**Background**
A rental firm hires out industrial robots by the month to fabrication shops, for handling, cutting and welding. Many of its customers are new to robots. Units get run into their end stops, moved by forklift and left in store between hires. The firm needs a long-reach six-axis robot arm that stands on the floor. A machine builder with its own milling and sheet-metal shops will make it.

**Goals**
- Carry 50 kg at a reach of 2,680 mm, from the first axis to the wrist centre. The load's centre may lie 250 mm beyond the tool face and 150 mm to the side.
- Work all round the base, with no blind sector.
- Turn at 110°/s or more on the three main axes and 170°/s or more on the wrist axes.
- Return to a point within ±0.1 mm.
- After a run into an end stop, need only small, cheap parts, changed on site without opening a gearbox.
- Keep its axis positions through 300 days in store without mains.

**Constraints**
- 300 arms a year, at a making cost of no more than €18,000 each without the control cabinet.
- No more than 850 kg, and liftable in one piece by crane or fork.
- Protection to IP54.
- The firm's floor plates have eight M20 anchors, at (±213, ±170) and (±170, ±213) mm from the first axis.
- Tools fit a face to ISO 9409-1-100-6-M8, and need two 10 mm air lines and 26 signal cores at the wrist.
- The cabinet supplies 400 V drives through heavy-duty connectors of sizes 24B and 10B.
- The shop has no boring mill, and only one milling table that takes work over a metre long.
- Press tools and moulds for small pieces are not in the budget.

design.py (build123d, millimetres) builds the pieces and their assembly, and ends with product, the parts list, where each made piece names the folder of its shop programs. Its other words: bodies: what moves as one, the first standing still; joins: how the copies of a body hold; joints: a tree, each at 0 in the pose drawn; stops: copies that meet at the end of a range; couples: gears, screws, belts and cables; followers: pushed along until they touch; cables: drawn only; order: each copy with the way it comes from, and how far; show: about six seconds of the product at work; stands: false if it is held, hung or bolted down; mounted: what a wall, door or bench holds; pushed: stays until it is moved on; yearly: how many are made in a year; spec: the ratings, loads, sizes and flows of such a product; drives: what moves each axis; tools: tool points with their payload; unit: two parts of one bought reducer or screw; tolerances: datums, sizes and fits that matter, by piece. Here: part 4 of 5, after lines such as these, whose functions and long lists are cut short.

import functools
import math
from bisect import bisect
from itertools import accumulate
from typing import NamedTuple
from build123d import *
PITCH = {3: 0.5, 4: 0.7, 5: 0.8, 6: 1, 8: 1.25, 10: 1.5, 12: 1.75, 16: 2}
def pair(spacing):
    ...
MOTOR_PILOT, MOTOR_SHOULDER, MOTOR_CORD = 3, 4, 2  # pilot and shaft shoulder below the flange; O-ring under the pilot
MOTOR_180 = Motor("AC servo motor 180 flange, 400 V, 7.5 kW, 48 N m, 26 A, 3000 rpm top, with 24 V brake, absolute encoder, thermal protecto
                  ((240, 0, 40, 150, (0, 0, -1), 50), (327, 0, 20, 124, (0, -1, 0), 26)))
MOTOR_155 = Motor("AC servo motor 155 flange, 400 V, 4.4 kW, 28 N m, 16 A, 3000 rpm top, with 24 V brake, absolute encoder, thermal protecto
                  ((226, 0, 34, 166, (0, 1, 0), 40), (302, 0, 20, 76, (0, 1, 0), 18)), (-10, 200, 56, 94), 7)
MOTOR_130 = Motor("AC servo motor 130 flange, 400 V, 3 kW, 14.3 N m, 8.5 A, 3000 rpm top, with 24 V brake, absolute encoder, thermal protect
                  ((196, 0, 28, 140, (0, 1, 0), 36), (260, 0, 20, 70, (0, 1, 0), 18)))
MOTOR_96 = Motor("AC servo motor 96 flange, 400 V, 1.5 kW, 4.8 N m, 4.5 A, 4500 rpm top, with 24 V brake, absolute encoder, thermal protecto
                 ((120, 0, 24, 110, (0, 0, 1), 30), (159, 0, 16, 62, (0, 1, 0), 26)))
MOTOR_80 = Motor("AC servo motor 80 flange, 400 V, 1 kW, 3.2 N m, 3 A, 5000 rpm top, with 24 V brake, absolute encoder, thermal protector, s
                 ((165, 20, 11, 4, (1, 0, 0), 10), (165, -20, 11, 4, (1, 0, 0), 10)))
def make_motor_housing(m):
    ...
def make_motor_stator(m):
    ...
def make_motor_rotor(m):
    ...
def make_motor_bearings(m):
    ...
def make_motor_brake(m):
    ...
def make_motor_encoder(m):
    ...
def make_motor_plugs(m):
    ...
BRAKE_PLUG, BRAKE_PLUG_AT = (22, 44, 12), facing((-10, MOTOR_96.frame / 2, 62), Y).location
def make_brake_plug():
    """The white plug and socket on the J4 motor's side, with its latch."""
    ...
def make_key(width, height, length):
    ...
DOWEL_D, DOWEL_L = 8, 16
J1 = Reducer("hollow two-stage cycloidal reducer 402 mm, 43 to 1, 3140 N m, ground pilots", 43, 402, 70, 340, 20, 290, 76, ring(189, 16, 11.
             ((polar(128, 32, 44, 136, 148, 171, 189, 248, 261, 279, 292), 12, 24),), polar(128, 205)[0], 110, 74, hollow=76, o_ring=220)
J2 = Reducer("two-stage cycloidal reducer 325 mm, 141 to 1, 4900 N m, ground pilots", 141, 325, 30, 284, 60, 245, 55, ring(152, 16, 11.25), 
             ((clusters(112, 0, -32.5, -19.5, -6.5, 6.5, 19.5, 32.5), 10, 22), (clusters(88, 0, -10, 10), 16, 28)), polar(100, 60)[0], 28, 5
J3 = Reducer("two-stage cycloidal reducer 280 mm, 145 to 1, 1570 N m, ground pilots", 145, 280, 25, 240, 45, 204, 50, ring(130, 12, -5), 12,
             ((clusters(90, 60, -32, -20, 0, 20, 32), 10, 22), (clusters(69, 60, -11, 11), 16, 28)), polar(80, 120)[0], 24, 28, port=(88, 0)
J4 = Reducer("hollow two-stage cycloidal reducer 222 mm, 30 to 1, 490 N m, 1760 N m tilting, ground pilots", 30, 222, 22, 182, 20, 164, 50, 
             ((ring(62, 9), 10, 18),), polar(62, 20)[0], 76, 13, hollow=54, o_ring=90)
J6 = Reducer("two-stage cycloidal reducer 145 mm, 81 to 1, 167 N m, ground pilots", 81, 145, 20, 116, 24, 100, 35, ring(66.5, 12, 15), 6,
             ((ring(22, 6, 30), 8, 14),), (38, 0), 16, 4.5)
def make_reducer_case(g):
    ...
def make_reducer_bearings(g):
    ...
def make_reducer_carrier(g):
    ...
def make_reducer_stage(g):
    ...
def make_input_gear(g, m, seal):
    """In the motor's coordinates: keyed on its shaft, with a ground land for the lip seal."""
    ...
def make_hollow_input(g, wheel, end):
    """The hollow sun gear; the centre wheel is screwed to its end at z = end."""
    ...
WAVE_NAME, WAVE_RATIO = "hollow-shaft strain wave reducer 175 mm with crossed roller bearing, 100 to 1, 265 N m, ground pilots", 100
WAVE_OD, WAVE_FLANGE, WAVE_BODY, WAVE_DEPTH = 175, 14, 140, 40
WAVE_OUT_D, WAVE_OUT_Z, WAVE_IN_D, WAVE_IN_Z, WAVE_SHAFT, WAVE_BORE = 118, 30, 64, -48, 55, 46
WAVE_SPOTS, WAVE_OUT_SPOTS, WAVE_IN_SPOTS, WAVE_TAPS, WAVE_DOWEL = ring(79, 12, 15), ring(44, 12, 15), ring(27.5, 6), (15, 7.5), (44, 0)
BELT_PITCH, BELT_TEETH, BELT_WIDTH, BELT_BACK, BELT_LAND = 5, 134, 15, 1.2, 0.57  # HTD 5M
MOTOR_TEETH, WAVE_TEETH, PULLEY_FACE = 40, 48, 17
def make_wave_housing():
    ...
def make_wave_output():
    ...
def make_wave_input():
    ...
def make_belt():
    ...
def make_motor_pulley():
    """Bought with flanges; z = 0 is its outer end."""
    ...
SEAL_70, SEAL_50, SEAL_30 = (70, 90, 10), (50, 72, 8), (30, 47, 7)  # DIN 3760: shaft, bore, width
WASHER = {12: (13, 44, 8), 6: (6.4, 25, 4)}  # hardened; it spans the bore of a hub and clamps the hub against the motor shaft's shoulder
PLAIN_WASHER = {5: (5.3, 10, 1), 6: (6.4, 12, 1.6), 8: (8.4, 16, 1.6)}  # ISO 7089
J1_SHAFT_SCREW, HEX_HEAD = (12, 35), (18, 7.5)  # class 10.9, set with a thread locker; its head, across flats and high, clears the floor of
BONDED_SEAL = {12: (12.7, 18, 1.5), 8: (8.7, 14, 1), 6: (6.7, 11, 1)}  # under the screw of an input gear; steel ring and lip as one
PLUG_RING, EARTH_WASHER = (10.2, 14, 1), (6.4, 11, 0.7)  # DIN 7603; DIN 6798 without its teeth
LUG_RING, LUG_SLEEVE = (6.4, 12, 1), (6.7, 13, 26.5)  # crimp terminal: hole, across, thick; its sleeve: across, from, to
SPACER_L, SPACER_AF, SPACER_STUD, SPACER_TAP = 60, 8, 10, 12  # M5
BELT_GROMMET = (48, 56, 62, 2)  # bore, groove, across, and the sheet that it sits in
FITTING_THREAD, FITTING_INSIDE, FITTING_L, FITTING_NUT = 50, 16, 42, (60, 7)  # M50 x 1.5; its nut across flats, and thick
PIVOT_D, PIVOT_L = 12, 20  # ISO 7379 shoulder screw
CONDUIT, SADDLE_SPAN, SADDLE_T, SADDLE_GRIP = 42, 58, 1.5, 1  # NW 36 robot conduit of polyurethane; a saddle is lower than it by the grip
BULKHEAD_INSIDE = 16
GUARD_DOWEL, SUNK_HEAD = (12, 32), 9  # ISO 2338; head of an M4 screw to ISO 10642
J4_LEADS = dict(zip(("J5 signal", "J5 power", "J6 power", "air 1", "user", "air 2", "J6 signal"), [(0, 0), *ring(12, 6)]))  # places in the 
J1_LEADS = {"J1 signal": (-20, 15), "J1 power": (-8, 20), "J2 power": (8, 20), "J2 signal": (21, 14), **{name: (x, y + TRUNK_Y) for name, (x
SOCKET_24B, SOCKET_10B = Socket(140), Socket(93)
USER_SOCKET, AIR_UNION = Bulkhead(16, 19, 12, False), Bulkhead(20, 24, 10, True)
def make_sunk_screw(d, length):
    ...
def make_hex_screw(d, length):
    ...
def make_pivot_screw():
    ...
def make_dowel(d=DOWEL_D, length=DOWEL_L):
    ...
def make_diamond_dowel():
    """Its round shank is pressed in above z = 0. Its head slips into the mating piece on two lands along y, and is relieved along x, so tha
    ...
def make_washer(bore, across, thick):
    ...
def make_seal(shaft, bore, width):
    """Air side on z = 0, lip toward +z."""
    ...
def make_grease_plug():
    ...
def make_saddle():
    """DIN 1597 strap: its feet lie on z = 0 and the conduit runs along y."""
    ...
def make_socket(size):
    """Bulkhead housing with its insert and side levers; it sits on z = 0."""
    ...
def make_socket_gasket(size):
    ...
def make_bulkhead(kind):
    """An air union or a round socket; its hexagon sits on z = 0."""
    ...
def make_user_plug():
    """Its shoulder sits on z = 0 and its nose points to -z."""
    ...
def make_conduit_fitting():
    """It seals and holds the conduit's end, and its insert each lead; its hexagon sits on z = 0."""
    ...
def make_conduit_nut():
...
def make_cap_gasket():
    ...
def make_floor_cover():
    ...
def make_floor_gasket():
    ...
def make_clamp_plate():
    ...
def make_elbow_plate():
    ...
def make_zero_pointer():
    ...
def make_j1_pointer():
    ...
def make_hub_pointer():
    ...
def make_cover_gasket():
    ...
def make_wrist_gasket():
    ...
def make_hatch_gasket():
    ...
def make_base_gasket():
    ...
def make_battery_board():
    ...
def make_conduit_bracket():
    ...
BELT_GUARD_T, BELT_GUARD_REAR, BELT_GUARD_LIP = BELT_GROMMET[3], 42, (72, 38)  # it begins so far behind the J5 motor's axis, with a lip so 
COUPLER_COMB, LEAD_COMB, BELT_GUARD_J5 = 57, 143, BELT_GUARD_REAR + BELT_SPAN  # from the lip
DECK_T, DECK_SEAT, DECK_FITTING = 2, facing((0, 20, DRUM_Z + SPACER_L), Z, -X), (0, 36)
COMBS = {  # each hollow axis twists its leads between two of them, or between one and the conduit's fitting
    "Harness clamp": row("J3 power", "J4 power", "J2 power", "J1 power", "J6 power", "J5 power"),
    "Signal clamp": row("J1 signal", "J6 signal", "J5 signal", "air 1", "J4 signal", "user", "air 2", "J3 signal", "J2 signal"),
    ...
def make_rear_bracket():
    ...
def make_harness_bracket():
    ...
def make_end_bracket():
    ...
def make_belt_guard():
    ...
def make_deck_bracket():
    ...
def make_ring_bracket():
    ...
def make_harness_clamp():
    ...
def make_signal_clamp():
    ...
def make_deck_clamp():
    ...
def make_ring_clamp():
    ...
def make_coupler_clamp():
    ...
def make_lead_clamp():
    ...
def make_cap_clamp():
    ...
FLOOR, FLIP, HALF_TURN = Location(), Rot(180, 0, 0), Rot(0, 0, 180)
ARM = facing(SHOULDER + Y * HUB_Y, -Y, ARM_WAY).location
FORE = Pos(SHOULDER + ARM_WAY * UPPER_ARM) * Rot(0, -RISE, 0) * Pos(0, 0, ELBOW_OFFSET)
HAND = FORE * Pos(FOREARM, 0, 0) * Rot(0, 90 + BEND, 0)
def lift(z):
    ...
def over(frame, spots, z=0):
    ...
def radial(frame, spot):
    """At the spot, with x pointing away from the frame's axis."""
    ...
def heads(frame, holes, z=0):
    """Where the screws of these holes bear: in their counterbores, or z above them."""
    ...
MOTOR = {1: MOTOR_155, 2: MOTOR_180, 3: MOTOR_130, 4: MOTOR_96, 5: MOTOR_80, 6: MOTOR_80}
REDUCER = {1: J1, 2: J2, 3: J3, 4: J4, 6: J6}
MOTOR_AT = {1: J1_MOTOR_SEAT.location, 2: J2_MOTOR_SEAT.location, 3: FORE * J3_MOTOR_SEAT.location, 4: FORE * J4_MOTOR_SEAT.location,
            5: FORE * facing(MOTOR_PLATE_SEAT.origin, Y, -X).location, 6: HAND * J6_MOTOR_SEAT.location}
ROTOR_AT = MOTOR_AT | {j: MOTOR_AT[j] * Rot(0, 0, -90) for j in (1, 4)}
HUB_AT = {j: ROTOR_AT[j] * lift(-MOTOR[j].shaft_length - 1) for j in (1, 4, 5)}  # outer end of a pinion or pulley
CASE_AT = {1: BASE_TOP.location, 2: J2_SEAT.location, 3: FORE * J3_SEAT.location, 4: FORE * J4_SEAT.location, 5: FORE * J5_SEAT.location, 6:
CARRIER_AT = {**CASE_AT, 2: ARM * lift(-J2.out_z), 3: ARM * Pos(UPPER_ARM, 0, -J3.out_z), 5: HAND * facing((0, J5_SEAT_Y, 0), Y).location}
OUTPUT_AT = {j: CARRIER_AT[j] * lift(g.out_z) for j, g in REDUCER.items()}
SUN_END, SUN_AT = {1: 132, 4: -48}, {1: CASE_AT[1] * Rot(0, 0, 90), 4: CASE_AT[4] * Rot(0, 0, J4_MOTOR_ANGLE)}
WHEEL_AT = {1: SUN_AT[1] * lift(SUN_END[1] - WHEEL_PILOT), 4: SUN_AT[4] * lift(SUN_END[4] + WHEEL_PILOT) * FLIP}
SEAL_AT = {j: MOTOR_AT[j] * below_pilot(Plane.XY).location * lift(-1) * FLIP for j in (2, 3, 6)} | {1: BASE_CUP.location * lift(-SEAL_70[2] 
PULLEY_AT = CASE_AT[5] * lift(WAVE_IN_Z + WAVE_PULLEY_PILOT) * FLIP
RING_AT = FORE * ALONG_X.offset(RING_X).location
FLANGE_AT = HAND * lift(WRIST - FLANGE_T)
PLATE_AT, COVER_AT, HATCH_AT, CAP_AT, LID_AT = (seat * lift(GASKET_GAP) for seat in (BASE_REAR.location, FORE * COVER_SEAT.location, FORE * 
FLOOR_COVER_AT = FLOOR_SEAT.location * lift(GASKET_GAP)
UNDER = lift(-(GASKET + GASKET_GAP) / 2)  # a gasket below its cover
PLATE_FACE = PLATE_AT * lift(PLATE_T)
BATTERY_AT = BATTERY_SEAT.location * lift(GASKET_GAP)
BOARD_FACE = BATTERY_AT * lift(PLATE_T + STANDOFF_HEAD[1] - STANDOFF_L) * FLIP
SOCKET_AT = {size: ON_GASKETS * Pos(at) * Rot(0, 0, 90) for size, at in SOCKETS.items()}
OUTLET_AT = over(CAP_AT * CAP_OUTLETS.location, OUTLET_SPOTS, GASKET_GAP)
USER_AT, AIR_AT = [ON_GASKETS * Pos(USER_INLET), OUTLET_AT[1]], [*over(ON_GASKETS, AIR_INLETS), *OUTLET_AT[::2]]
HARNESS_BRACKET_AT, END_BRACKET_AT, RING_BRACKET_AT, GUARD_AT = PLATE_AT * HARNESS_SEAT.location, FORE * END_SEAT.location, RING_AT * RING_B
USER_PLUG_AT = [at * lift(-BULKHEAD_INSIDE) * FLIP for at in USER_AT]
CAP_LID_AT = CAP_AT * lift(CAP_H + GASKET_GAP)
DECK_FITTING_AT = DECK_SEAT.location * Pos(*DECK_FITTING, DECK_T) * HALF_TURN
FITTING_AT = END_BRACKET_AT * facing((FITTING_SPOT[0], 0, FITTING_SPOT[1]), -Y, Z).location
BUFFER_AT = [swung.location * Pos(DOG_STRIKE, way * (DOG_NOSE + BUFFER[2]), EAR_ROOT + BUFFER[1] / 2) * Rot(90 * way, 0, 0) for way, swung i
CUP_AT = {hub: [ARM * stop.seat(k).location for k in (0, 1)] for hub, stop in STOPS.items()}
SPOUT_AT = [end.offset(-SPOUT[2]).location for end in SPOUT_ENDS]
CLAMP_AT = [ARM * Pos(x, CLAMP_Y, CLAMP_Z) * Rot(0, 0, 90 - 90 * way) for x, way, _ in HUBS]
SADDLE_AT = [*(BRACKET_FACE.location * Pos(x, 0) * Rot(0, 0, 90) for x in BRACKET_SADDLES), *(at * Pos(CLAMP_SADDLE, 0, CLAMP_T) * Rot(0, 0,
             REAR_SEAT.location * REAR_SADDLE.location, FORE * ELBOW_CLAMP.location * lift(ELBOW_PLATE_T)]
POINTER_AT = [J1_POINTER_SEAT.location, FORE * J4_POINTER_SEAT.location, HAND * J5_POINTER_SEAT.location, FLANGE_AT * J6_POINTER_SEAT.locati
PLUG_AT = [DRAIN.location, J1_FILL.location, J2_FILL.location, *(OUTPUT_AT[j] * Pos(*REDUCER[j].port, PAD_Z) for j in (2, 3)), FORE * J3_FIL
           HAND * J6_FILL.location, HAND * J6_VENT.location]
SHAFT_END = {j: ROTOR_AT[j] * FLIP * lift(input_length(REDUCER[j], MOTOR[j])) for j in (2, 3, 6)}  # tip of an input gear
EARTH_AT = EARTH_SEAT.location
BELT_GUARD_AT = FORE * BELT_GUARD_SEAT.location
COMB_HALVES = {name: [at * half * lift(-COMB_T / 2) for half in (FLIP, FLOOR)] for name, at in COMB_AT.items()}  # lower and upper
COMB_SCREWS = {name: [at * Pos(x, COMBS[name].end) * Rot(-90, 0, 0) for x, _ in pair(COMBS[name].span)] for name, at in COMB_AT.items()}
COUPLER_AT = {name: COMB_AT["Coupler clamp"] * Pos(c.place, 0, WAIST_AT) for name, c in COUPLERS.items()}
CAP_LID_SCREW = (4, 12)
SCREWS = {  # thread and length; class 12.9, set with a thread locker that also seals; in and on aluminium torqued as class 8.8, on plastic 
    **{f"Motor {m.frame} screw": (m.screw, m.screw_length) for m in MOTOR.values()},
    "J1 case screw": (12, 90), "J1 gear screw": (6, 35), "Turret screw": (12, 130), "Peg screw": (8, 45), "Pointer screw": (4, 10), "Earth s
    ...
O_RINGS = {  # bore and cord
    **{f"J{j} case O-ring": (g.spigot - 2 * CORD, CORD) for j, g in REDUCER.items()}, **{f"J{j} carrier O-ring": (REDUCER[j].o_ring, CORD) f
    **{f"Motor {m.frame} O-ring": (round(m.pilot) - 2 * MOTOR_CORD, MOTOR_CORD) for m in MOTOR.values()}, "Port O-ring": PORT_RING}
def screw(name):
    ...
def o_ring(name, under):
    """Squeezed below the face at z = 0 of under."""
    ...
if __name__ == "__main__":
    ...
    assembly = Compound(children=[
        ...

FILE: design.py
        ARM * make_upper_arm(),  # Upper arm-1
        FORE * make_elbow_housing(),  # Elbow housing-1
        RING_AT * make_forearm_ring(),  # Forearm ring-1
        FORE * make_forearm(),  # Forearm-1
        COVER_AT * make_wrist_cover(),  # Wrist cover-1
        HAND * make_wrist_body(),  # Wrist body-1
        CAP_AT * make_motor_cap(),  # Motor cap-1
        FLANGE_AT * make_tool_flange(),  # Tool flange-1
        HUB_AT[1] * make_j1_pinion(),  # J1 pinion-1
        WHEEL_AT[1] * make_j1_centre_gear(),  # J1 centre gear-1
        HUB_AT[4] * make_j4_pinion(),  # J4 pinion-1
        WHEEL_AT[4] * make_j4_centre_gear(),  # J4 centre gear-1
        PULLEY_AT * make_j5_pulley(),  # J5 pulley-1
        DRUM_TOP.location * make_j1_cable_tube(),  # J1 cable tube-1
        RING_AT * lift(RING_T + RING_HUB_H) * make_j4_cable_tube(),  # J4 cable tube-1
        HAND * J5_TUBE_SEAT.location * make_j5_cable_tube(),  # J5 cable tube-1
        PEG_SEAT.location * make_stop_peg(),  # Stop peg-1
        DOG_SEAT.location * lift((PIVOT_L - DOG_T) / 2) * make_stop_dog(),  # Stop dog-1
        RING_AT * J4_DOG_SEAT.location * make_j4_stop(),  # J4 stop-1
        PLATE_AT * make_connector_plate(),  # Connector plate-1
        BOARD_FACE * make_battery_board(),  # Battery board-1
        FORE * MOTOR_PLATE_SEAT.location * make_motor_plate(),  # Motor plate-1
        HATCH_AT * make_forearm_hatch(),  # Forearm hatch-1
        LID_AT * make_wrist_lid(),  # Wrist lid-1
        FLOOR_COVER_AT * make_floor_cover(),  # Floor cover-1
        FLOOR * make_conduit_bracket(),  # Conduit bracket-1
        *[at * make_clamp_plate() for at in CLAMP_AT],  # Clamp plate
        FORE * ELBOW_CLAMP.location * make_elbow_plate(),  # Elbow plate-1
        REAR_SEAT.location * make_rear_bracket(),  # Rear bracket-1
        HARNESS_BRACKET_AT * make_harness_bracket(),  # Harness bracket-1
        END_BRACKET_AT * make_end_bracket(),  # End bracket-1
        BELT_GUARD_AT * make_belt_guard(),  # Belt guard-1
        DECK_SEAT.location * make_deck_bracket(),  # Deck bracket-1
        RING_BRACKET_AT * make_ring_bracket(),  # Ring bracket-1
        *[at * make_harness_clamp() for at in COMB_HALVES["Harness clamp"]],  # Harness clamp
        *[at * make_signal_clamp() for at in COMB_HALVES["Signal clamp"]],  # Signal clamp
        *[at * make_deck_clamp() for at in COMB_HALVES["Deck clamp"]],  # Deck clamp
        *[at * make_ring_clamp() for at in COMB_HALVES["Ring clamp"]],  # Ring clamp
        *[at * make_coupler_clamp() for at in COMB_HALVES["Coupler clamp"]],  # Coupler clamp
        *[at * make_lead_clamp() for at in COMB_HALVES["Lead clamp"]],  # Lead clamp
        *[at * make_cap_clamp() for at in COMB_HALVES["Cap clamp"]],  # Cap clamp
        GUARD_AT * make_elbow_guard(),  # Elbow guard-1
        *[at * make_stop_buffer() for at in BUFFER_AT],  # Stop buffer
        *[at * make_j2_crush_cup() for at in CUP_AT["J2"]],  # J2 crush cup
        *[at * make_j3_crush_cup() for at in CUP_AT["J3"]],  # J3 crush cup
        *[at * make_drain_spout() for at in SPOUT_AT],  # Drain spout
        CAP_LID_AT * make_cap_lid(),  # Cap lid-1
        CAP_LID_AT * UNDER * make_cap_gasket(),  # Cap gasket-1
        POINTER_AT[0] * make_j1_pointer(),  # J1 pointer-1
        *[at * make_zero_pointer() for at in POINTER_AT[1:4]],  # Zero pointer
        *[at * make_hub_pointer() for at in POINTER_AT[4:]],  # Hub pointer
        BATTERY_AT * make_battery_hatch(),  # Battery hatch-1
        BATTERY_AT * UNDER * make_battery_gasket(),  # Battery gasket-1
        PLATE_AT * UNDER * make_base_gasket(),  # Base gasket-1
        FLOOR_COVER_AT * UNDER * make_floor_gasket(),  # Floor gasket-1
        COVER_AT * UNDER * make_cover_gasket(),  # Cover gasket-1
        HATCH_AT * UNDER * make_hatch_gasket(),  # Hatch gasket-1
        *[at * UNDER * make_wrist_gasket() for at in (CAP_AT, LID_AT)],  # Wrist gasket
        # motors
        MOTOR_AT[2] * make_motor_housing(MOTOR_180),  # Motor 180 housing-1
        MOTOR_AT[2] * make_motor_stator(MOTOR_180),  # Motor 180 stator-1
        ROTOR_AT[2] * make_motor_rotor(MOTOR_180),  # Motor 180 rotor-1
        MOTOR_AT[2] * make_motor_bearings(MOTOR_180),  # Motor 180 bearings-1
        MOTOR_AT[2] * make_motor_brake(MOTOR_180),  # Motor 180 brake-1
        MOTOR_AT[2] * make_motor_encoder(MOTOR_180),  # Motor 180 encoder-1
        MOTOR_AT[2] * make_motor_plugs(MOTOR_180),  # Motor 180 plugs-1
        MOTOR_AT[1] * make_motor_housing(MOTOR_155),  # Motor 155 housing-1
        MOTOR_AT[1] * make_motor_stator(MOTOR_155),  # Motor 155 stator-1
        ROTOR_AT[1] * make_motor_rotor(MOTOR_155),  # Motor 155 rotor-1
        MOTOR_AT[1] * make_motor_bearings(MOTOR_155),  # Motor 155 bearings-1
        MOTOR_AT[1] * make_motor_brake(MOTOR_155),  # Motor 155 brake-1
        MOTOR_AT[1] * make_motor_encoder(MOTOR_155),  # Motor 155 encoder-1
        MOTOR_AT[1] * make_motor_plugs(MOTOR_155),  # Motor 155 plugs-1
        MOTOR_AT[3] * make_motor_housing(MOTOR_130),  # Motor 130 housing-1
        MOTOR_AT[3] * make_motor_stator(MOTOR_130),  # Motor 130 stator-1
        ROTOR_AT[3] * make_motor_rotor(MOTOR_130),  # Motor 130 rotor-1
        MOTOR_AT[3] * make_motor_bearings(MOTOR_130),  # Motor 130 bearings-1
        MOTOR_AT[3] * make_motor_brake(MOTOR_130),  # Motor 130 brake-1
        MOTOR_AT[3] * make_motor_encoder(MOTOR_130),  # Motor 130 encoder-1
        MOTOR_AT[3] * make_motor_plugs(MOTOR_130),  # Motor 130 plugs-1
        MOTOR_AT[4] * make_motor_housing(MOTOR_96),  # Motor 96 housing-1
        MOTOR_AT[4] * make_motor_stator(MOTOR_96),  # Motor 96 stator-1
        ROTOR_AT[4] * make_motor_rotor(MOTOR_96),  # Motor 96 rotor-1
        MOTOR_AT[4] * make_motor_bearings(MOTOR_96),  # Motor 96 bearings-1
        MOTOR_AT[4] * make_motor_brake(MOTOR_96),  # Motor 96 brake-1
        MOTOR_AT[4] * make_motor_encoder(MOTOR_96),  # Motor 96 encoder-1
        MOTOR_AT[4] * make_motor_plugs(MOTOR_96),  # Motor 96 plugs-1
        MOTOR_AT[4] * BRAKE_PLUG_AT * make_brake_plug(),  # Motor 96 brake plug-1
        *[MOTOR_AT[j] * make_motor_housing(MOTOR_80) for j in (5, 6)],  # Motor 80 housing
        *[MOTOR_AT[j] * make_motor_stator(MOTOR_80) for j in (5, 6)],  # Motor 80 stator
        *[ROTOR_AT[j] * make_motor_rotor(MOTOR_80) for j in (5, 6)],  # Motor 80 rotor
        *[MOTOR_AT[j] * make_motor_bearings(MOTOR_80) for j in (5, 6)],  # Motor 80 bearings
        *[MOTOR_AT[j] * make_motor_brake(MOTOR_80) for j in (5, 6)],  # Motor 80 brake
        *[MOTOR_AT[j] * make_motor_encoder(MOTOR_80) for j in (5, 6)],  # Motor 80 encoder
        *[MOTOR_AT[j] * make_motor_plugs(MOTOR_80) for j in (5, 6)],  # Motor 80 plugs
        # reducers
        CASE_AT[1] * make_reducer_case(J1),  # J1 reducer case-1
        CASE_AT[1] * make_reducer_bearings(J1),  # J1 reducer bearings-1
        CARRIER_AT[1] * make_reducer_carrier(J1),  # J1 reducer carrier-1
        CARRIER_AT[1] * make_reducer_stage(J1),  # J1 reducer stage-1
        SUN_AT[1] * make_hollow_input(J1, J1_WHEEL, SUN_END[1]),  # J1 reducer input-1
        CASE_AT[2] * make_reducer_case(J2),  # J2 reducer case-1
        CASE_AT[2] * make_reducer_bearings(J2),  # J2 reducer bearings-1
        CARRIER_AT[2] * make_reducer_carrier(J2),  # J2 reducer carrier-1
        CARRIER_AT[2] * make_reducer_stage(J2),  # J2 reducer stage-1
        ROTOR_AT[2] * make_input_gear(J2, MOTOR[2], SEAL_50),  # J2 reducer input-1
        CASE_AT[3] * make_reducer_case(J3),  # J3 reducer case-1
        CASE_AT[3] * make_reducer_bearings(J3),  # J3 reducer bearings-1
        CARRIER_AT[3] * make_reducer_carrier(J3),  # J3 reducer carrier-1
        CARRIER_AT[3] * make_reducer_stage(J3),  # J3 reducer stage-1
        ROTOR_AT[3] * make_input_gear(J3, MOTOR[3], SEAL_50),  # J3 reducer input-1
        CASE_AT[4] * make_reducer_case(J4),  # J4 reducer case-1
        CASE_AT[4] * make_reducer_bearings(J4),  # J4 reducer bearings-1
        CARRIER_AT[4] * make_reducer_carrier(J4),  # J4 reducer carrier-1
        CARRIER_AT[4] * make_reducer_stage(J4),  # J4 reducer stage-1
        SUN_AT[4] * make_hollow_input(J4, J4_WHEEL, SUN_END[4]),  # J4 reducer input-1
        CASE_AT[6] * make_reducer_case(J6),  # J6 reducer case-1
        CASE_AT[6] * make_reducer_bearings(J6),  # J6 reducer bearings-1
        CARRIER_AT[6] * make_reducer_carrier(J6),  # J6 reducer carrier-1
        CARRIER_AT[6] * make_reducer_stage(J6),  # J6 reducer stage-1
        ROTOR_AT[6] * make_input_gear(J6, MOTOR[6], SEAL_30),  # J6 reducer input-1
        CASE_AT[5] * make_wave_housing(),  # J5 reducer case-1
        CARRIER_AT[5] * make_wave_output(),  # J5 reducer carrier-1
        CASE_AT[5] * make_wave_input(),  # J5 reducer input-1
        HUB_AT[5] * make_motor_pulley(),  # Motor pulley-1
        HUB_AT[5] * lift(1.5 + PULLEY_FACE / 2) * Rot(0, 0, 180) * make_belt(),  # Belt-1
        # keys, dowels and seals
        ROTOR_AT[2] * MOTOR_180.key_at.location * make_key(*MOTOR_180.key),  # Motor 180 key-1
        ROTOR_AT[1] * MOTOR_155.key_at.location * make_key(*MOTOR_155.key),  # Motor 155 key-1
        ROTOR_AT[3] * MOTOR_130.key_at.location * make_key(*MOTOR_130.key),  # Motor 130 key-1
        *[ROTOR_AT[j] * MOTOR[j].key_at.location * make_key(*MOTOR[j].key) for j in (4, 5, 6)],  # Wrist motor key
        HUB_AT[1] * FLIP * make_washer(*WASHER[12]),  # Shaft washer M12-1
        *[HUB_AT[j] * FLIP * make_washer(*WASHER[6]) for j in (4, 5)],  # Shaft washer M6
        *[at * make_washer(*PLAIN_WASHER[5]) for at in heads(FORE, FOREARM_FEATURES["motor plate threads"], MOTOR_PLATE_T)],  # Slot washer
        *[at * make_washer(*PLAIN_WASHER[8]) for at in heads(RING_AT, RING_FEATURES["forearm threads"], ROOT_T)],  # Forearm washer
        *[at * make_washer(*PLAIN_WASHER[6]) for at in heads(HAND, WRIST_FEATURES["J5 screws"])],  # Wrist washer
        *[radial(OUTPUT_AT[j], g.dowel) * make_diamond_dowel() for j, g in REDUCER.items()],  # Carrier dowel
        radial(CARRIER_AT[5] * lift(WAVE_OUT_Z), WAVE_DOWEL) * make_diamond_dowel(),  # Wrist dowel-1
        RING_AT * Pos(*FOREARM_DOWELS[0], RING_T - DOWEL_L / 2) * make_dowel(),  # Forearm dowel-1
        radial(RING_AT * lift(RING_T), FOREARM_DOWELS[1]) * make_diamond_dowel(),  # Forearm diamond dowel-1
        *[at * make_dowel(*GUARD_DOWEL) for at in over(GUARD_AT, GUARD_DOWELS, -GUARD_DOWEL[1] / 2)],  # Guard dowel
        SEAL_AT[1] * make_seal(*SEAL_70),  # Shaft seal 70-1
        *[SEAL_AT[j] * make_seal(*SEAL_50) for j in (2, 3, 4)],  # Shaft seal 50
        SEAL_AT[6] * make_seal(*SEAL_30),  # Shaft seal 30-1
        o_ring("J1 case O-ring", CASE_AT[1] * lift(-J1.depth)),  # J1 case O-ring-1
        o_ring("J2 case O-ring", CASE_AT[2] * lift(-J2.depth)),  # J2 case O-ring-1
        o_ring("J3 case O-ring", CASE_AT[3] * lift(-J3.depth)),  # J3 case O-ring-1
        o_ring("J4 case O-ring", CASE_AT[4] * lift(-J4.depth)),  # J4 case O-ring-1
        o_ring("J6 case O-ring", CASE_AT[6] * lift(-J6.depth)),  # J6 case O-ring-1
        o_ring("J1 carrier O-ring", OUTPUT_AT[1]),  # J1 carrier O-ring-1
        o_ring("J4 carrier O-ring", OUTPUT_AT[4]),  # J4 carrier O-ring-1
        *[o_ring("Port O-ring", OUTPUT_AT[j] * Pos(REDUCER[j].port)) for j in (2, 3)],  # Port O-ring
        o_ring("Motor 180 O-ring", MOTOR_AT[2] * lift(-MOTOR_PILOT)),  # Motor 180 O-ring-1
        o_ring("Motor 155 O-ring", MOTOR_AT[1] * lift(-MOTOR_PILOT)),  # Motor 155 O-ring-1
        o_ring("Motor 130 O-ring", MOTOR_AT[3] * lift(-MOTOR_PILOT)),  # Motor 130 O-ring-1
        o_ring("Motor 96 O-ring", MOTOR_AT[4] * lift(-MOTOR_PILOT)),  # Motor 96 O-ring-1
        o_ring("Motor 80 O-ring", MOTOR_AT[6] * lift(-MOTOR_PILOT)),  # Motor 80 O-ring-1
        SHAFT_END[2] * make_washer(*BONDED_SEAL[12]),  # Bonded seal M12-1
        SHAFT_END[3] * make_washer(*BONDED_SEAL[8]),  # Bonded seal M8-1
        SHAFT_END[6] * make_washer(*BONDED_SEAL[6]),  # Bonded seal M6-1
        *[at * make_washer(*PLUG_RING) for at in PLUG_AT],  # Plug ring
        *[at * lift(PLUG_RING[2]) * make_grease_plug() for at in PLUG_AT],  # Grease plug
        # fittings
        DOG_SEAT.location * make_pivot_screw(),  # Pivot screw-1
        *[at * make_saddle() for at in SADDLE_AT],  # Saddle
        DRUM_TOP.location * lift(TUBE_COLLAR) * make_grommet(J1_COLLAR, J1_LEADS),  # J1 grommet-1
        RING_AT * lift(RING_T + RING_HUB_H + TUBE_COLLAR) * make_grommet(J4_COLLAR, J4_LEADS),  # J4 grommet-1
        BELT_GUARD_AT * Pos(0, BELT_GUARD_J5) * make_belt_grommet(),  # Belt grommet-1
        *[at * make_spacer() for at in heads(FORE, FOREARM_FEATURES["spacer threads"]) + heads(FLOOR, TURRET_FEATURES["spacer threads"])],  # Spacer
        FITTING_AT * make_conduit_fitting(),  # Conduit fitting-1

        FITTING_AT * lift(-ANGLE_T) * FLIP * make_conduit_nut(),  # Conduit nut-1
        DECK_FITTING_AT * make_conduit_fitting(),  # Conduit fitting-2
        DECK_FITTING_AT * lift(-DECK_T) * FLIP * make_conduit_nut(),  # Conduit nut-2
        SOCKET_AT[SOCKET_24B] * make_socket(SOCKET_24B),  # Power socket-1
        SOCKET_AT[SOCKET_10B] * make_socket(SOCKET_10B),  # Encoder socket-1
        SOCKET_AT[SOCKET_24B] * UNDER * make_socket_gasket(SOCKET_24B),  # Power socket gasket-1
        SOCKET_AT[SOCKET_10B] * UNDER * make_socket_gasket(SOCKET_10B),  # Socket gasket-1
        *[at * UNDER * make_washer(*USER_SOCKET.seal) for at in USER_AT],  # Sealing ring
        *[at * UNDER * make_washer(*AIR_UNION.seal) for at in AIR_AT],  # Union ring
        *[at * make_bulkhead(USER_SOCKET) for at in USER_AT],  # User socket
        *[at * make_user_plug() for at in USER_PLUG_AT],  # User plug
        *[at * make_bulkhead(AIR_UNION) for at in AIR_AT],  # Air union
        *[at * make_standoff() for at in over(BOARD_FACE, BOARD_SPOTS, -STANDOFF_L)],  # Standoff
        EARTH_AT * make_earth_lug(),  # Earth lug-1
        EARTH_AT * lift(LUG_RING[2]) * make_washer(*EARTH_WASHER),  # Earth washer-1
        COUPLER_AT["J6 power"] * make_coupler("J6 power"),  # Power coupler-1
        COUPLER_AT["user"] * make_coupler("user"),  # Lead coupler-1
        COUPLER_AT["J6 signal"] * make_coupler("J6 signal"),  # Encoder coupler-1
        *[COUPLER_AT[name] * make_coupler(name) for name in ("air 1", "air 2")],  # Air coupler
        # screws, from the base out
        *[at * screw("Floor screw") for at in over(FLOOR_COVER_AT, FLOOR_SPOTS, FLOOR_COVER_T)],  # Floor screw
        EARTH_AT * lift(LUG_RING[2] + EARTH_WASHER[2]) * screw("Earth screw"),  # Earth screw-1
        *[at * screw("J1 case screw") for at in over(CASE_AT[1], J1.spots, J1.flange)],  # J1 case screw
        *[at * screw("J1 gear screw") for at in over(WHEEL_AT[1], J1_WHEEL.spots, J1_WHEEL.width)],  # J1 gear screw
        *[at * screw("Turret screw") for at in heads(FLOOR, TURRET_FEATURES["carrier screws"])],  # Turret screw
        HUB_AT[1] * FLIP * lift(WASHER[12][2]) * make_hex_screw(*J1_SHAFT_SCREW),  # J1 shaft screw-1
        *[at * screw("Motor 155 screw") for at in over(MOTOR_AT[1], MOTOR_155.spots, MOTOR_155.flange)],  # Motor 155 screw
        PEG_SCREW_SEAT.location * screw("Peg screw"),  # Peg screw-1
        *[at * screw("Pointer screw") for seat in POINTER_AT for at in over(seat, POINTER_SPOTS, POINTER_T)],  # Pointer screw
        *[at * screw("J2 case screw") for at in over(CASE_AT[2], J2.spots, J2.flange)],  # J2 case screw
        SHAFT_END[2] * lift(BONDED_SEAL[12][2]) * screw("J2 shaft screw"),  # J2 shaft screw-1
        *[at * screw("Motor 180 screw") for at in over(MOTOR_AT[2], MOTOR_180.spots, MOTOR_180.flange)],  # Motor 180 screw
        *[at * screw("Hub screw M10") for hub in ("J2", "J3") for at in heads(ARM, ARM_FEATURES[f"{hub} M10 screws"])],  # Hub screw M10
        *[at * screw("Hub screw M16") for hub in ("J2", "J3") for at in heads(ARM, ARM_FEATURES[f"{hub} M16 screws"])],  # Hub screw M16
        *[at * screw("J3 case screw") for at in over(CASE_AT[3], J3.spots, J3.flange)],  # J3 case screw
        SHAFT_END[3] * lift(BONDED_SEAL[8][2]) * screw("J3 shaft screw"),  # J3 shaft screw-1
        *[at * screw("Motor 130 screw") for at in over(MOTOR_AT[3], MOTOR_130.spots, MOTOR_130.flange)],  # Motor 130 screw
        *[at * screw("Guard screw") for at in heads(GUARD_AT, GUARD_FEATURES["screw holes"])],  # Guard screw
        *[at * screw("J4 case screw") for at in over(CASE_AT[4], J4.spots, J4.flange)],  # J4 case screw
        *[at * screw("J4 gear screw") for at in over(WHEEL_AT[4], J4_WHEEL.spots, J4_WHEEL.width)],  # J4 gear screw
        *[HUB_AT[j] * FLIP * lift(WASHER[6][2]) * screw("Shaft screw M6") for j in (4, 5)],  # Shaft screw M6
        *[at * screw("Motor 96 screw") for at in over(MOTOR_AT[4], MOTOR_96.spots, MOTOR_96.flange)],  # Motor 96 screw
        *[at * screw("Ring screw") for at in heads(RING_AT, RING_FEATURES["carrier screws"])],  # Ring screw
        *[at * screw("J4 stop screw") for at in heads(RING_AT * J4_DOG_SEAT.location, J4_DOG_FEATURES["screw holes"])],  # J4 stop screw
        *[at * screw("Forearm screw") for at in heads(RING_AT, RING_FEATURES["forearm threads"], ROOT_T + PLAIN_WASHER[8][2])],  # Forearm screw
        *[at * screw("J5 case screw") for at in over(CASE_AT[5], WAVE_SPOTS, WAVE_FLANGE)],  # J5 case screw
        *[at * screw("Pulley screw") for at in heads(PULLEY_AT, WAVE_PULLEY_FEATURES["screw holes"])],  # Pulley screw
        *[at * screw("Motor 80 screw") for j in (5, 6) for at in over(MOTOR_AT[j], MOTOR_80.spots, MOTOR_80.flange)],  # Motor 80 screw
        *[at * screw("Motor plate screw") for at in heads(FORE, FOREARM_FEATURES["motor plate threads"], MOTOR_PLATE_T + PLAIN_WASHER[5][2])],  # Motor plate screw
        *[at * screw("Wrist screw") for at in heads(HAND, WRIST_FEATURES["J5 screws"], PLAIN_WASHER[6][2])],  # Wrist screw
        *[at * screw("J6 case screw") for at in over(CASE_AT[6], J6.spots, J6.flange)],  # J6 case screw
        SHAFT_END[6] * lift(BONDED_SEAL[6][2]) * screw("J6 shaft screw"),  # J6 shaft screw-1
        *[at * screw("Flange screw") for at in heads(FLANGE_AT, FLANGE_FEATURES["carrier screws"])],  # Flange screw
        *[at * screw("Cover screw") for at in heads(COVER_AT, COVER_FEATURES["screw holes"])],  # Cover screw
        *[at * screw("Hatch screw") for at in over(HATCH_AT, HATCH_SPOTS, HATCH_T)],  # Hatch screw
        *[at * screw("Cap screw") for at in heads(CAP_AT, CAP_FEATURES["screw holes"])],  # Cap screw
        *[at * screw("Lid screw") for at in over(LID_AT, LID_SPOTS, LID_T)],  # Lid screw
        *[at * screw("Plate screw") for at in over(PLATE_FACE, PLATE_SPOTS)],  # Plate screw
        *[at * screw("Socket screw") for size, seat in SOCKET_AT.items() for at in over(seat, size.spots, 4)],  # Socket screw
        *[at * screw("Battery hatch screw") for at in over(BATTERY_AT, BATTERY_SPOTS, PLATE_T)],  # Battery hatch screw
        *[at * screw("Board screw") for at in over(BOARD_FACE, BOARD_SPOTS, BOARD_T)],  # Board screw
        *[at * screw("Bracket screw") for at in heads(FLOOR, TURRET_FEATURES["bracket threads"], CLAMP_T)],  # Bracket screw
        *[at * screw("Clamp plate screw") for hub in ("J2", "J3") for at in heads(ARM, ARM_FEATURES[f"{hub} clamp threads"], CLAMP_T)],  # Clamp plate screw
        *[at * screw("Saddle screw") for seat in SADDLE_AT[:-1] for at in over(seat, pair(SADDLE_SPAN), SADDLE_T)],  # Saddle screw
        *[at * screw("Elbow saddle screw") for at in over(SADDLE_AT[-1], pair(SADDLE_SPAN), SADDLE_T)],  # Elbow saddle screw
        *[at * screw("Angle screw") for at in over(REAR_SEAT.location, REAR_SPOTS, ANGLE_T) + over(END_BRACKET_AT, END_SPOTS, ANGLE_T)],  # Angle screw
        *[at * screw("Harness screw") for at in over(HARNESS_BRACKET_AT, HARNESS_SPOTS, ANGLE_T)],  # Harness screw
        *[at * screw("Belt guard screw") for at in heads(FORE, FOREARM_FEATURES["spacer threads"], SPACER_L + BELT_GUARD_T)],  # Belt guard screw
        *[at * screw("Comb screw") for name in list(COMBS)[:-1] for at in COMB_SCREWS[name]],  # Comb screw
        *[at * screw("Cap clamp screw") for at in COMB_SCREWS["Cap clamp"]],  # Cap clamp screw
        *[at * make_sunk_screw(*CAP_LID_SCREW) for at in over(CAP_LID_AT, CAP_LID_SPOTS, CAP_LID_T)],  # Cap lid screw
        *[at * screw("Deck screw") for at in heads(FLOOR, TURRET_FEATURES["spacer threads"], SPACER_L + DECK_T)],  # Deck screw
        *[at * screw("Ring bracket screw") for at in over(RING_BRACKET_AT, RING_BRACKET_SPOTS, ANGLE_T)],  # Ring bracket screw
        *[at * lift(STOPS["J2"].cup[3]) * screw("J2 cup screw") for at in CUP_AT["J2"]],  # J2 cup screw
        *[at * lift(STOPS["J3"].cup[3]) * screw("J3 cup screw") for at in CUP_AT["J3"]],  # J3 cup screw
    ])


# ---------------------------------------------------------------- parts list
BLUE, BLACK = "#2463f2 paint", "black paint"
MADE = {  # material and finish; the foundry delivers the iron stress-relieved and the A356 in temper T6
    "Base": ("cast iron", BLUE), "Turret": ("ductile iron", BLUE), "Upper arm": ("ductile iron", BLUE), "Elbow housing": ("ductile iron", BLUE), "Forearm ring": ("steel C45", BLUE),
    "Forearm": ("aluminium A356", BLUE), "Wrist cover": ("aluminium A356", BLUE), "Wrist body": ("aluminium A356", BLUE), "Motor cap": ("aluminium A356", "dark grey paint"), "Tool flange": ("alloy steel 42CrMo4", "nickel"),
    **dict.fromkeys(("J1 pinion", "J1 centre gear", "J4 pinion", "J4 centre gear"), ("case-hardening steel 16MnCr5", "steel")), "J5 pulley": ("aluminium 7075-T6", "aluminium"),
    "J1 cable tube": ("steel C45", "blackened steel"), "J4 cable tube": ("steel C45", "blackened steel"), "J5 cable tube": ("aluminium 6061-T6", "aluminium"),
    **dict.fromkeys(("Stop peg", "Stop dog", "J4 stop"), ("steel C45", "blackened steel")), "Battery board": ("FR4", "green plastic"), "Motor plate": ("mild steel S235", "zinc steel"),
    "Connector plate": ("mild steel S235", "zinc steel"), "Forearm hatch": ("aluminium 6061-T6", BLUE), "Wrist lid": ("aluminium 6061-T6", BLUE),
    **dict.fromkeys(("Conduit bracket", "Clamp plate", "Elbow plate", "Elbow guard", "Zero pointer"), ("mild steel S235", "blackened steel")),
    **dict.fromkeys(("Base gasket", "Cover gasket", "Hatch gasket", "Wrist gasket", "Floor gasket"), ("rubber NBR", "black rubber")), "Floor cover": ("mild steel S235", "zinc steel"),
    **dict.fromkeys(("J1 pointer", "Hub pointer", "Rear bracket", "End bracket"), ("mild steel S235", "blackened steel")), **dict.fromkeys(("Battery gasket", "Stop buffer"), ("rubber NBR", "black rubber")),
    **dict.fromkeys(("Battery hatch", "Harness bracket", "Belt guard", "Ring bracket"), ("mild steel S235", "zinc steel")), **dict.fromkeys(COMBS, ("acetal (POM)", "black plastic")),
    **dict.fromkeys(("Deck bracket", "J2 crush cup", "J3 crush cup"), ("mild steel S235", "blackened steel")), "Drain spout": ("stainless steel 304", "steel"),
    "Cap lid": ("aluminium 6061-T6", "dark grey paint"), "Cap gasket": ("rubber NBR", "black rubber")}
MOTOR_PARTS = {"housing": (0.41, BLACK), "stator": (0.22, "copper"), "rotor": (0.22, "steel"), "bearings": (0.02, "steel"), "brake": (0.1, "steel"), "encoder": (0.02, BLACK), "plugs": (0.01, "black plastic")}  # share of the mass
REDUCER_PARTS = {"case": (0.38, 0.44), "bearings": (0.045, 0.04), "carrier": (0.36, 0.28), "stage": (0.2, 0.16), "input": (0.015, 0.08)}  # share of the mass: solid, hollow


def tapped(spots, d, z, depth, pitch=0, male=False):
    return [{"male": male, "d": d, "pitch": pitch or PITCH[d], "from": [x, y, z], "to": [x, y, z - depth]} for x, y in spots]


def bought(name, finish, grams=None, threads=(), **more):
    return {"bought": name, "finish": finish, "material": "steel", **({"grams": round(grams)} if grams else {}), **({"threads": list(threads)} if threads else {}), **more}


def reducer_threads(j, part):
    g, wheel = REDUCER[j], {1: J1_WHEEL, 4: J4_WHEEL}.get(j)
    if part == "carrier":
        return [thread for spots, d, depth in g.taps for thread in tapped(spots, d, g.out_z, depth)]
    return tapped(wheel.spots, wheel.screw, SUN_END[j], math.copysign(2.5 * wheel.screw, SUN_END[j])) if part == "input" and wheel else ()


PIECES = {
    **{name: {"folder": name.lower().replace(" ", "_"), "material": material, "finish": finish} for name, (material, finish) in MADE.items()},
    **{f"Motor {m.frame} {part}": bought(m.name, finish, 1000 * m.kg * share, tapped([(0, 0)], m.end_tap, -m.shaft_length, -2.5 * m.end_tap) * (part == "rotor")) for m in MOTOR.values() for part, (share, finish) in MOTOR_PARTS.items()},
    **{f"J{j} reducer {part}": bought(g.name, BLUE if part == "case" and j != 4 else "steel", 1000 * g.kg * share[g.hollow > 0], reducer_threads(j, part)) for j, g in REDUCER.items() for part, share in REDUCER_PARTS.items()},
    "Motor 96 brake plug": bought(MOTOR_96.name, "white plastic", 10, material="PA6"),
    "J5 reducer case": bought(WAVE_NAME, "steel", 5200), "J5 reducer carrier": bought(WAVE_NAME, "steel", 1500, tapped(WAVE_OUT_SPOTS, 6, WAVE_OUT_Z, WAVE_TAPS[0])),
    "J5 reducer input": bought(WAVE_NAME, "steel", 700, tapped(WAVE_IN_SPOTS, 4, WAVE_IN_Z, -WAVE_TAPS[1])),
    "Motor pulley": bought(f"timing pulley round-tooth {BELT_PITCH} mm, {MOTOR_TEETH} teeth, {BELT_WIDTH} wide, flanged, bore {MOTOR_80.shaft} keyed", "aluminium", material="aluminium"),
    "Belt": bought(f"timing belt round-tooth {BELT_PITCH} mm, {BELT_WIDTH} wide, endless, {BELT_PITCH * BELT_TEETH} long, {BELT_TEETH} teeth", "black rubber", material="rubber", flexible=True),
    **{name: bought("parallel key DIN6885 A {} x {} x {}, steel C45".format(*m.key), "steel") for name, m in (("Motor 180 key", MOTOR_180), ("Motor 155 key", MOTOR_155), ("Motor 130 key", MOTOR_130), ("Wrist motor key", MOTOR_80))},
    **{f"Shaft washer M{d}": bought("thick washer {} x {} x {}, steel C45 hardened to 45 HRC".format(*WASHER[d]), "steel") for d in (12, 6)}, "Slot washer": {"bought": "ISO7089 M5"}, "Wrist washer": {"bought": "ISO7089 M6"}, "Forearm washer": {"bought": "ISO7089 M8"},
    **dict.fromkeys(("Carrier dowel", "Wrist dowel", "Forearm diamond dowel"), bought(f"diamond locating pin {DOWEL_D} x {DOWEL_L}, straight, shank p6, head e7, hardened and ground steel", "steel")),
    "Forearm dowel": {"bought": f"ISO2338 {DOWEL_D}x{DOWEL_L}"}, "Guard dowel": {"bought": "ISO2338 {}x{}".format(*GUARD_DOWEL)},
    "Cap lid screw": {"bought": "ISO10642 M{}x{}".format(*CAP_LID_SCREW), "finish": "blackened steel"},
    "J1 shaft screw": {"bought": "ISO4017 M{}x{}".format(*J1_SHAFT_SCREW), "finish": "zinc steel"},
    **{f"Shaft seal {seal[0]}": bought("rotary shaft seal {} x {} x {}, type A, {}".format(*seal, grade.lower()), "black rubber", material=f"rubber {grade}")
       for seal, grade in ((SEAL_70, "NBR"), (SEAL_50, "FKM"), (SEAL_30, "FKM"))},  # fluororubber where a lip runs at a motor's speed
    **{name: {"bought": "ORING {}x{}".format(*size)} for name, size in O_RINGS.items()},
    **{name: {"bought": "ISO4762 M{}x{}".format(*size), "finish": "zinc steel"} for name, size in SCREWS.items()},
    "Grease plug": bought("screw plug DIN908 M10x1, steel, hexagon socket 5", "zinc steel", threads=tapped([(0, 0)], 10, 0, 8, 1, True)),
    "Plug ring": bought("flat sealing ring DIN 7603 10 x 14 x 1, copper, for M10", "copper", material="copper"),
    **{f"Bonded seal M{d}": bought("bonded seal M{}, {} x {} x {}, nitrile, 400 bar".format(d, *size), "zinc steel") for d, size in BONDED_SEAL.items()},
    "Earth lug": bought("insulated ring lug M6 for 4 to 6 mm2, tinned copper", "zinc steel", 2, material="copper"), "Earth washer": bought("serrated lock washer DIN6798 A {} x {} x {}".format(*EARTH_WASHER), "zinc steel"),
    "Power coupler": bought("in-line motor power plug and socket M17, 3 poles and earth, 630 V 14 A, keyed, IP67", "orange plastic", 70, material="PA6"),
    "Encoder coupler": bought("in-line plug and socket M12, 8 poles, A-coded, shielded, 30 V 2 A, IP67", "green plastic", 35, material="PA6"),
    "Lead coupler": bought("in-line miniature round plug and socket, 26 poles, keyed, 60 V 1 A, IP67", "black plastic", 45, material="PA6"),
    "User plug": bought("miniature push-pull round plug, 26 poles, 60 V 1 A", "nickel", 8, material="brass"),
    "Belt grommet": bought("open rubber grommet {} x {} x {} for {} mm sheet, NBR".format(*BELT_GROMMET), "black rubber", material="rubber NBR"),
    "Spacer": bought(f"hexagon spacer M5 x {SPACER_L}, male and female, steel", "zinc steel", threads=tapped([(0, 0)], 5, 0, SPACER_STUD, male=True) + tapped([(0, 0)], 5, SPACER_L, SPACER_TAP)),
    "Conduit fitting": bought(f"straight conduit fitting NW 36, M{FITTING_THREAD}x1.5, with multi-hole sealing insert and strain relief, IP66", "black plastic", 70, tapped([(0, 0)], FITTING_THREAD, 0, FITTING_INSIDE, 1.5, True), material="PA6"),
    "Conduit nut": bought(f"gland lock nut M{FITTING_THREAD}x1.5, polyamide", "black plastic", threads=tapped([(0, 0)], FITTING_THREAD, FITTING_NUT[1], FITTING_NUT[1], 1.5), material="PA6"),
    "Air coupler": bought("push-in rotary union for 10 mm tube, straight, on a ball bearing, 10 bar", "nickel", 45, material="brass"),
    "Pivot screw": bought(f"shoulder screw {PIVOT_D} x {PIVOT_L}, M10, ISO 7379, 12.9", "blackened steel", threads=tapped([(0, 0)], 10, 0, 16, male=True)),
    "Saddle": bought(f"pipe saddle DIN1597 for {CONDUIT} mm conduit, slotted", "zinc steel"),
    "Standoff": bought(f"self-clinching standoff M3 x {STANDOFF_L}, blind, steel", "zinc steel", threads=tapped([(0, 0)], 3, STANDOFF_L, STANDOFF_TAP)),
    **{f"J{j} grommet": bought(f"split multi-cable grommet cap {d} mm, EPDM, IP54", "black rubber", material="rubber EPDM") for j, d in ((1, J1_COLLAR), (4, J4_COLLAR))},
    "Power socket": bought("heavy-duty connector 24B, bulkhead housing with six power modules, 500 V, 6 x 70 A, 3 x 40 A and 20 x 16 A", "grey paint", 430, material="aluminium"),
    "Encoder socket": bought("heavy-duty connector 10B, bulkhead housing with 42-pole insert, 250 V 10 A", "grey paint", 220, material="aluminium"),
    **{name: bought(f"flange gasket for heavy-duty connector {size}, NBR", "black rubber", material="rubber NBR") for name, size in (("Power socket gasket", "24B"), ("Socket gasket", "10B"))},
    **{name: bought("flat sealing ring {} x {} x {}, NBR".format(*kind.seal), "black rubber", material="rubber NBR") for name, kind in (("Sealing ring", USER_SOCKET), ("Union ring", AIR_UNION))},
    "User socket": bought("round panel feed-through socket M16x1, 26-pole, 60 V 1 A, IP67", "nickel", 25, tapped([(0, 0)], USER_SOCKET.thread, 0, BULKHEAD_INSIDE, 1, True), material="brass"),
    "Air union": bought("push-in bulkhead union M20x1 for 10 mm tube, 10 bar", "nickel", 55, tapped([(0, 0)], AIR_UNION.thread, 0, BULKHEAD_INSIDE, 1, True), material="brass")}

# ---------------------------------------------------------------- order of assembly; it also says which body carries each copy
LINKS = ("base", "turret", "upper arm", "elbow", "forearm", "wrist", "flange")
STATOR_ON = {1: "turret", 2: "turret", 3: "elbow", 4: "elbow", 5: "forearm", 6: "wrist"}
CASE_ON, CARRIER_ON = {1: "base", 2: "turret", 3: "elbow", 4: "elbow", 5: "forearm", 6: "wrist"}, {1: "turret", 2: "upper arm", 3: "upper arm", 4: "forearm", 5: "wrist", 6: "flange"}
INPUT_ON = {j: f"J{j} input" if j in (1, 4, 5) else f"J{j} rotor" for j in MOTOR}
BODIES = {link: [] for link in LINKS}


def up(frame):
    return list(frame.z_axis.direction)


def on(body, name, count=1, skip=0):
    names = [f"{name}-{skip + k + 1}" for k in range(count)]
    BODIES.setdefault(body, []).extend(names)
    return names


def put(names, frame, travel=60):
    """It comes down the frame's z axis."""
    return {"put": names, "from": up(frame), "travel": travel}


def slip(names, frame, *moves):
    """It leaves its place by these moves in the frame."""
    return {"put": names, "path": [list((frame * Pos(move)).position - frame.position) for move in moves]}


def screws(body, name, count, frame, skip=0, travel=0):
    return put(on(body, name, count, skip), frame, travel or SCREWS[name][1] + 20)


def bench(name, steps, frame, travel):
    return [{"group": name, "steps": steps}, put([f"@{name}"], frame, travel)]


def twin(j):
    """How many motors of this axis's size come before it."""
    return sum(MOTOR[k] is MOTOR[j] for k in range(1, j))


def motor_copy(j, part):
    return f"Motor {MOTOR[j].frame} {part}-{twin(j) + 1}"


def reducer_unit(j, parts):
    carried = {"case": CASE_ON[j], "bearings": CASE_ON[j], "input": INPUT_ON[j]}
    return [name for part in parts for name in on(carried.get(part, CARRIER_ON[j]), f"J{j} reducer {part}")]


def motor_steps(j):
    """The motor with its key, and with the pinion, pulley or input gear that is screwed to its shaft."""
    m, rotor, below = MOTOR[j], f"J{j} rotor", ROTOR_AT[j] * FLIP
    key = on(rotor, "Wrist motor key", skip=j - 4) if j > 3 else on(rotor, f"Motor {m.frame} key")
    steps = [{"put": [name for part in (*MOTOR_PARTS, *["brake plug"] * (j == 4)) for name in on(rotor if part == "rotor" else STATOR_ON[j], f"Motor {m.frame} {part}", skip=twin(j))]}, put(key, ROTOR_AT[j] * m.key_at.location)]
    if j == 5:
        steps += [put(on("forearm", "Motor plate"), below), screws("forearm", "Motor 80 screw", 4, MOTOR_AT[5], travel=170)]
    if j in HUB_AT:
        steps += [put(on(rotor, "Motor pulley" if j == 5 else f"J{j} pinion"), below, 80), put(on(rotor, f"Shaft washer M{m.end_tap}", skip=j == 5), below)]
        return steps + [screws(rotor, "J1 shaft screw" if j == 1 else "Shaft screw M6", 1, below, j == 5, travel=60)]
    return steps + [put(reducer_unit(j, ["input"]), below, 100), put(on(rotor, f"Bonded seal M{m.end_tap}"), below), screws(rotor, f"J{j} shaft screw", 1, below)]


def fit_motor(j):
    """A long bit reaches its screws along the hollow corners of its housing."""
    m, body = MOTOR[j], STATOR_ON[j]
    return [put(on(body, f"Motor {m.frame} O-ring"), MOTOR_AT[j], 220), *bench(f"J{j} motor", motor_steps(j), MOTOR_AT[j], 260), screws(body, f"Motor {m.frame} screw", 4, MOTOR_AT[j], 4 * twin(j), m.length + 60)]


def fit_reducer(j):
    """On its O-ring; a hollow one gets its centre gear on the bench."""
    g, body, parts = REDUCER[j], CASE_ON[j], list(REDUCER_PARTS)
    steps = [{"put": reducer_unit(j, parts if g.hollow else parts[:-1])}]
    if g.hollow:
        steps += [put(on(INPUT_ON[j], f"J{j} centre gear"), WHEEL_AT[j]), screws(INPUT_ON[j], f"J{j} gear screw", 6, WHEEL_AT[j]), put(on(CARRIER_ON[j], f"J{j} carrier O-ring"), CASE_AT[j], 100)]
    if g.port:
        steps += [put(on("upper arm", "Port O-ring", skip=j - 2), CASE_AT[j])]
    return [put(on(body, f"J{j} case O-ring"), CASE_AT[j], 120), *bench(f"J{j} reducer", steps, CASE_AT[j], 150), screws(body, f"J{j} case screw", len(g.spots), CASE_AT[j])]


def fit_dowel(j):
    """Pressed into the bare link, by a punch that holds its lands square to the radius."""
    return put(on("wrist", "Wrist dowel") if j == 5 else on(CARRIER_ON[j], "Carrier dowel", skip=list(REDUCER).index(j)), CARRIER_AT[j] * FLIP, 30)


def fit_hub(j):
    skip = [len(spots) * (j == 3) for spots, _, _ in J2.taps]
    return [screws("upper arm", f"Hub screw M{d}", len(spots), ARM, before, 160) for (spots, d, _), before in zip(REDUCER[j].taps, skip)]


def fit_plugs(body, *numbers):
    return [put(on(body, name, skip=k), PLUG_AT[k], 30) for k in numbers for name in ("Plug ring", "Grease plug")]


def fit_pointer(k, body):
    name, first = ("Hub pointer", 4) if k > 3 else ("Zero pointer", 1) if k else ("J1 pointer", 0)
    return [put(on(body, name, skip=k - first), POINTER_AT[k]), screws(body, "Pointer screw", 2, POINTER_AT[k], 2 * k)]


def fit_cups(hub):
    return [step for k, at in enumerate(CUP_AT[hub]) for step in (put(on("upper arm", f"{hub} crush cup", skip=k), at, 20), screws("upper arm", f"{hub} cup screw", 1, at, k, 70))]


def fit_comb(body, name, *between):
    """The lower half, the steps for what it holds, the upper half and the screws."""
    way = COMB_SCREWS[name][0]
    fixing = screws(body, "Cap clamp screw", 2, way) if name == "Cap clamp" else screws(body, "Comb screw", 2, way, 2 * list(COMBS).index(name))
    return [put(on(body, name), way), *between, put(on(body, name, skip=1), way), fixing]


def fit_cover(body, gasket, cover, name, count, frame, skip=0):
    return [put(on(body, gasket, skip=skip), frame, 100), put(on(body, cover), frame, 100), screws(body, name, count, frame)]

ELBOW_STEPS = [
    {"put": on("elbow", "Elbow housing")}, put(on("elbow", "Shaft seal 50", skip=1), MOTOR_AT[3]), put(on("elbow", "Shaft seal 50", skip=2), MOTOR_AT[4], 200),
    *fit_reducer(3), *fit_motor(3), *fit_reducer(4), *fit_motor(4),
    put(on("elbow", "Guard dowel", len(GUARD_DOWELS)), CASE_AT[3]), put(on("elbow", "Elbow guard"), CASE_AT[3]), screws("elbow", "Guard screw", len(GUARD_SPOTS), CASE_AT[3]),
    *fit_plugs("elbow", 5, 6, 7), *fit_pointer(1, "elbow"), *fit_pointer(5, "elbow"), put(on("elbow", "End bracket"), END_BRACKET_AT, 30), screws("elbow", "Angle screw", 2, END_BRACKET_AT, 2),
    put(on("elbow", "Conduit fitting"), FITTING_AT, 25), put(on("elbow", "Conduit nut"), FITTING_AT * FLIP, 25)]
WRIST_STEPS = [
    {"put": on("wrist", "Wrist body")}, fit_dowel(5), put(on("wrist", "J5 cable tube"), LID_AT, 270), put(on("wrist", "Shaft seal 30"), MOTOR_AT[6], 150), *fit_reducer(6),
    *bench("flange", [{"put": on("flange", "Tool flange")}, fit_dowel(6)], FLANGE_AT, 60), screws("flange", "Flange screw", len(J6.taps[0][0]), FLANGE_AT), *fit_plugs("wrist", 8, 9), *fit_pointer(2, "wrist"), *fit_pointer(3, "flange")]
PLATE_STEPS = [
    {"put": on("base", "Connector plate")}, put(on("base", "Power socket gasket") + on("base", "Socket gasket") + on("base", "Sealing ring") + on("base", "Union ring", 2), PLATE_AT),
    put(on("base", "Power socket") + on("base", "Encoder socket"), PLATE_AT), screws("base", "Socket screw", 8, PLATE_AT), put(on("base", "User socket") + on("base", "Air union", 2), PLATE_AT),
    put(on("base", "Harness bracket"), HARNESS_BRACKET_AT), screws("base", "Harness screw", 2, HARNESS_BRACKET_AT), put(on("base", "User plug"), USER_PLUG_AT[0], 15),
    *fit_comb("base", "Harness clamp"), *fit_comb("base", "Signal clamp")]
DECK_STEPS = [{"put": on("turret", "Deck bracket")}, put(on("turret", "Conduit fitting", skip=1), FLOOR), put(on("turret", "Conduit nut", skip=1), FLIP)]
BATTERY_STEPS = [{"put": on("base", "Battery hatch")}, put(on("base", "Standoff", len(BOARD_SPOTS)), BATTERY_AT), put(on("base", "Battery board"), BOARD_FACE), screws("base", "Board screw", len(BOARD_SPOTS), BOARD_FACE)]
CAP_STEPS = [
    {"put": on("wrist", "Motor cap")}, put(on("wrist", "Sealing ring", skip=1) + on("wrist", "Union ring", 2, 2), OUTLET_AT[0]), put(on("wrist", "User socket", skip=1) + on("wrist", "Air union", 2, 2), OUTLET_AT[0])]
ORDER = [  # bolted faces that have no gasket or O-ring are closed with liquid sealant
    {"group": "base", "steps": [{"put": on("base", "Base")}, *fit_cover("base", "Floor gasket", "Floor cover", "Floor screw", len(FLOOR_SPOTS), FLOOR_COVER_AT)]}, {"put": ["@base"]},
    put(on("base", "Shaft seal 70"), FLOOR, 120), *fit_plugs("base", 0), *fit_reducer(1),
    *(put(on("base", "Stop buffer", skip=k), at, 20) for k, at in enumerate(BUFFER_AT)), put(on("dog", "Stop dog"), FLOOR), put(on("base", "Pivot screw"), FLOOR),
    *bench("turret", [{"put": on("turret", "Turret")}, fit_dowel(1), put(on("turret", "Stop peg"), FLIP, 80), screws("turret", "Peg screw", 1, PEG_SCREW_SEAT.location),
                      *(put(on("turret", "Drain spout", skip=k), at, 30) for k, at in enumerate(SPOUT_AT))], FLOOR, 200),
    screws("turret", "Turret screw", len(J1.taps[0][0]), FLOOR), put(on("turret", "J1 cable tube"), FLOOR, 280), put(on("turret", "J1 grommet"), FLOOR), *fit_plugs("turret", 1), *fit_pointer(0, "turret"),
    put(on("turret", "Conduit bracket"), FLOOR, 150), screws("turret", "Bracket screw", len(BRACKET_SPOTS), FLOOR), put(on("turret", "Rear bracket"), FLOOR, 150), screws("turret", "Angle screw", 2, FLOOR),
    put(on("turret", "Spacer", len(DECK_SPOTS), len(SPACER_SPOTS)), FLOOR), *bench("deck bracket", DECK_STEPS, FLOOR, 150), screws("turret", "Deck screw", len(DECK_SPOTS), FLOOR),
    *fit_comb("turret", "Deck clamp"),  # the leads are laid through J1 before its motor is fitted
    *fit_motor(1), put(on("turret", "Shaft seal 50"), MOTOR_AT[2]), *fit_reducer(2), *fit_motor(2), *fit_plugs("turret", 2), *fit_pointer(4, "turret"),
    *bench("upper arm", [{"put": on("upper arm", "Upper arm")}, fit_dowel(2), fit_dowel(3), *fit_cups("J2"), *fit_cups("J3")], ARM, 150), *fit_hub(2), *fit_plugs("upper arm", 3),
    *bench("elbow", ELBOW_STEPS, ARM * FLIP, 150), *fit_hub(3), *fit_plugs("upper arm", 4),
    *bench("ring", [{"put": on("forearm", "Forearm ring")}, fit_dowel(4), put(on("forearm", "J4 cable tube"), RING_AT, 200), put(on("forearm", "J4 grommet"), RING_AT), put(on("forearm", "Forearm dowel"), RING_AT)], RING_AT, 200),
    screws("forearm", "Ring screw", len(J4.taps[0][0]), RING_AT), put(on("forearm", "J4 stop"), FORE), screws("forearm", "J4 stop screw", 2, FORE),
    put(on("forearm", "Ring bracket"), RING_AT), screws("forearm", "Ring bracket screw", len(RING_BRACKET_SPOTS), RING_AT), *fit_comb("forearm", "Ring clamp"),
    *bench("forearm", [{"put": on("forearm", "Forearm")}, put(on("forearm", "Forearm diamond dowel"), RING_AT * FLIP, 30)], RING_AT, 120),
    *(slip(on("forearm", name, skip=k), RING_AT, (0, 0, 45), (*spot, 0)) for name in ("Forearm washer", "Forearm screw") for k, spot in enumerate(FOREARM_SPOTS)),
    put(reducer_unit(5, ("case", "carrier", "input")), CASE_AT[5], 240), screws("forearm", "J5 case screw", len(WAVE_SPOTS), CASE_AT[5]),
    *bench("wrist", WRIST_STEPS, CASE_AT[5], 260), put(on("wrist", "Wrist washer", len(WAVE_OUT_SPOTS)), CASE_AT[5], 170), screws("wrist", "Wrist screw", len(WAVE_OUT_SPOTS), CASE_AT[5], travel=170), *fit_motor(6),
    put(on("J5 input", "J5 pulley"), COVER_AT), screws("J5 input", "Pulley screw", len(WAVE_IN_SPOTS), COVER_AT),
    *bench("J5 motor", motor_steps(5), COVER_AT, 220),  # plugged in outside the forearm, on the slack of its leads' loops
    put(on("forearm", "Slot washer", 4), COVER_AT), screws("forearm", "Motor plate screw", 4, COVER_AT),
    {"put": on("forearm", "Belt"), "in_place": "wound"},  # endless: slipped over the pulleys with the motor plate slack, then tensioned in the slots
    put(on("forearm", "Spacer", len(SPACER_SPOTS)), COVER_AT, 80), *bench("belt guard", [{"put": on("forearm", "Belt guard")}, put(on("forearm", "Belt grommet"), COVER_AT, 20)], COVER_AT, 80),
    screws("forearm", "Belt guard screw", len(SPACER_SPOTS), COVER_AT),
    put(on("wrist", "Wrist gasket"), CAP_AT, 100), *bench("cap", CAP_STEPS, CAP_AT, 100), screws("wrist", "Cap screw", len(CAP_SPOTS), CAP_AT),
    # the wrist's leads are drawn in from the belt guard, small end first: no end is over 12 mm thick, and the way past the J6 motor is 17
    *fit_comb("wrist", "Cap clamp", put(on("wrist", "User plug", skip=1), USER_PLUG_AT[1], 15)),
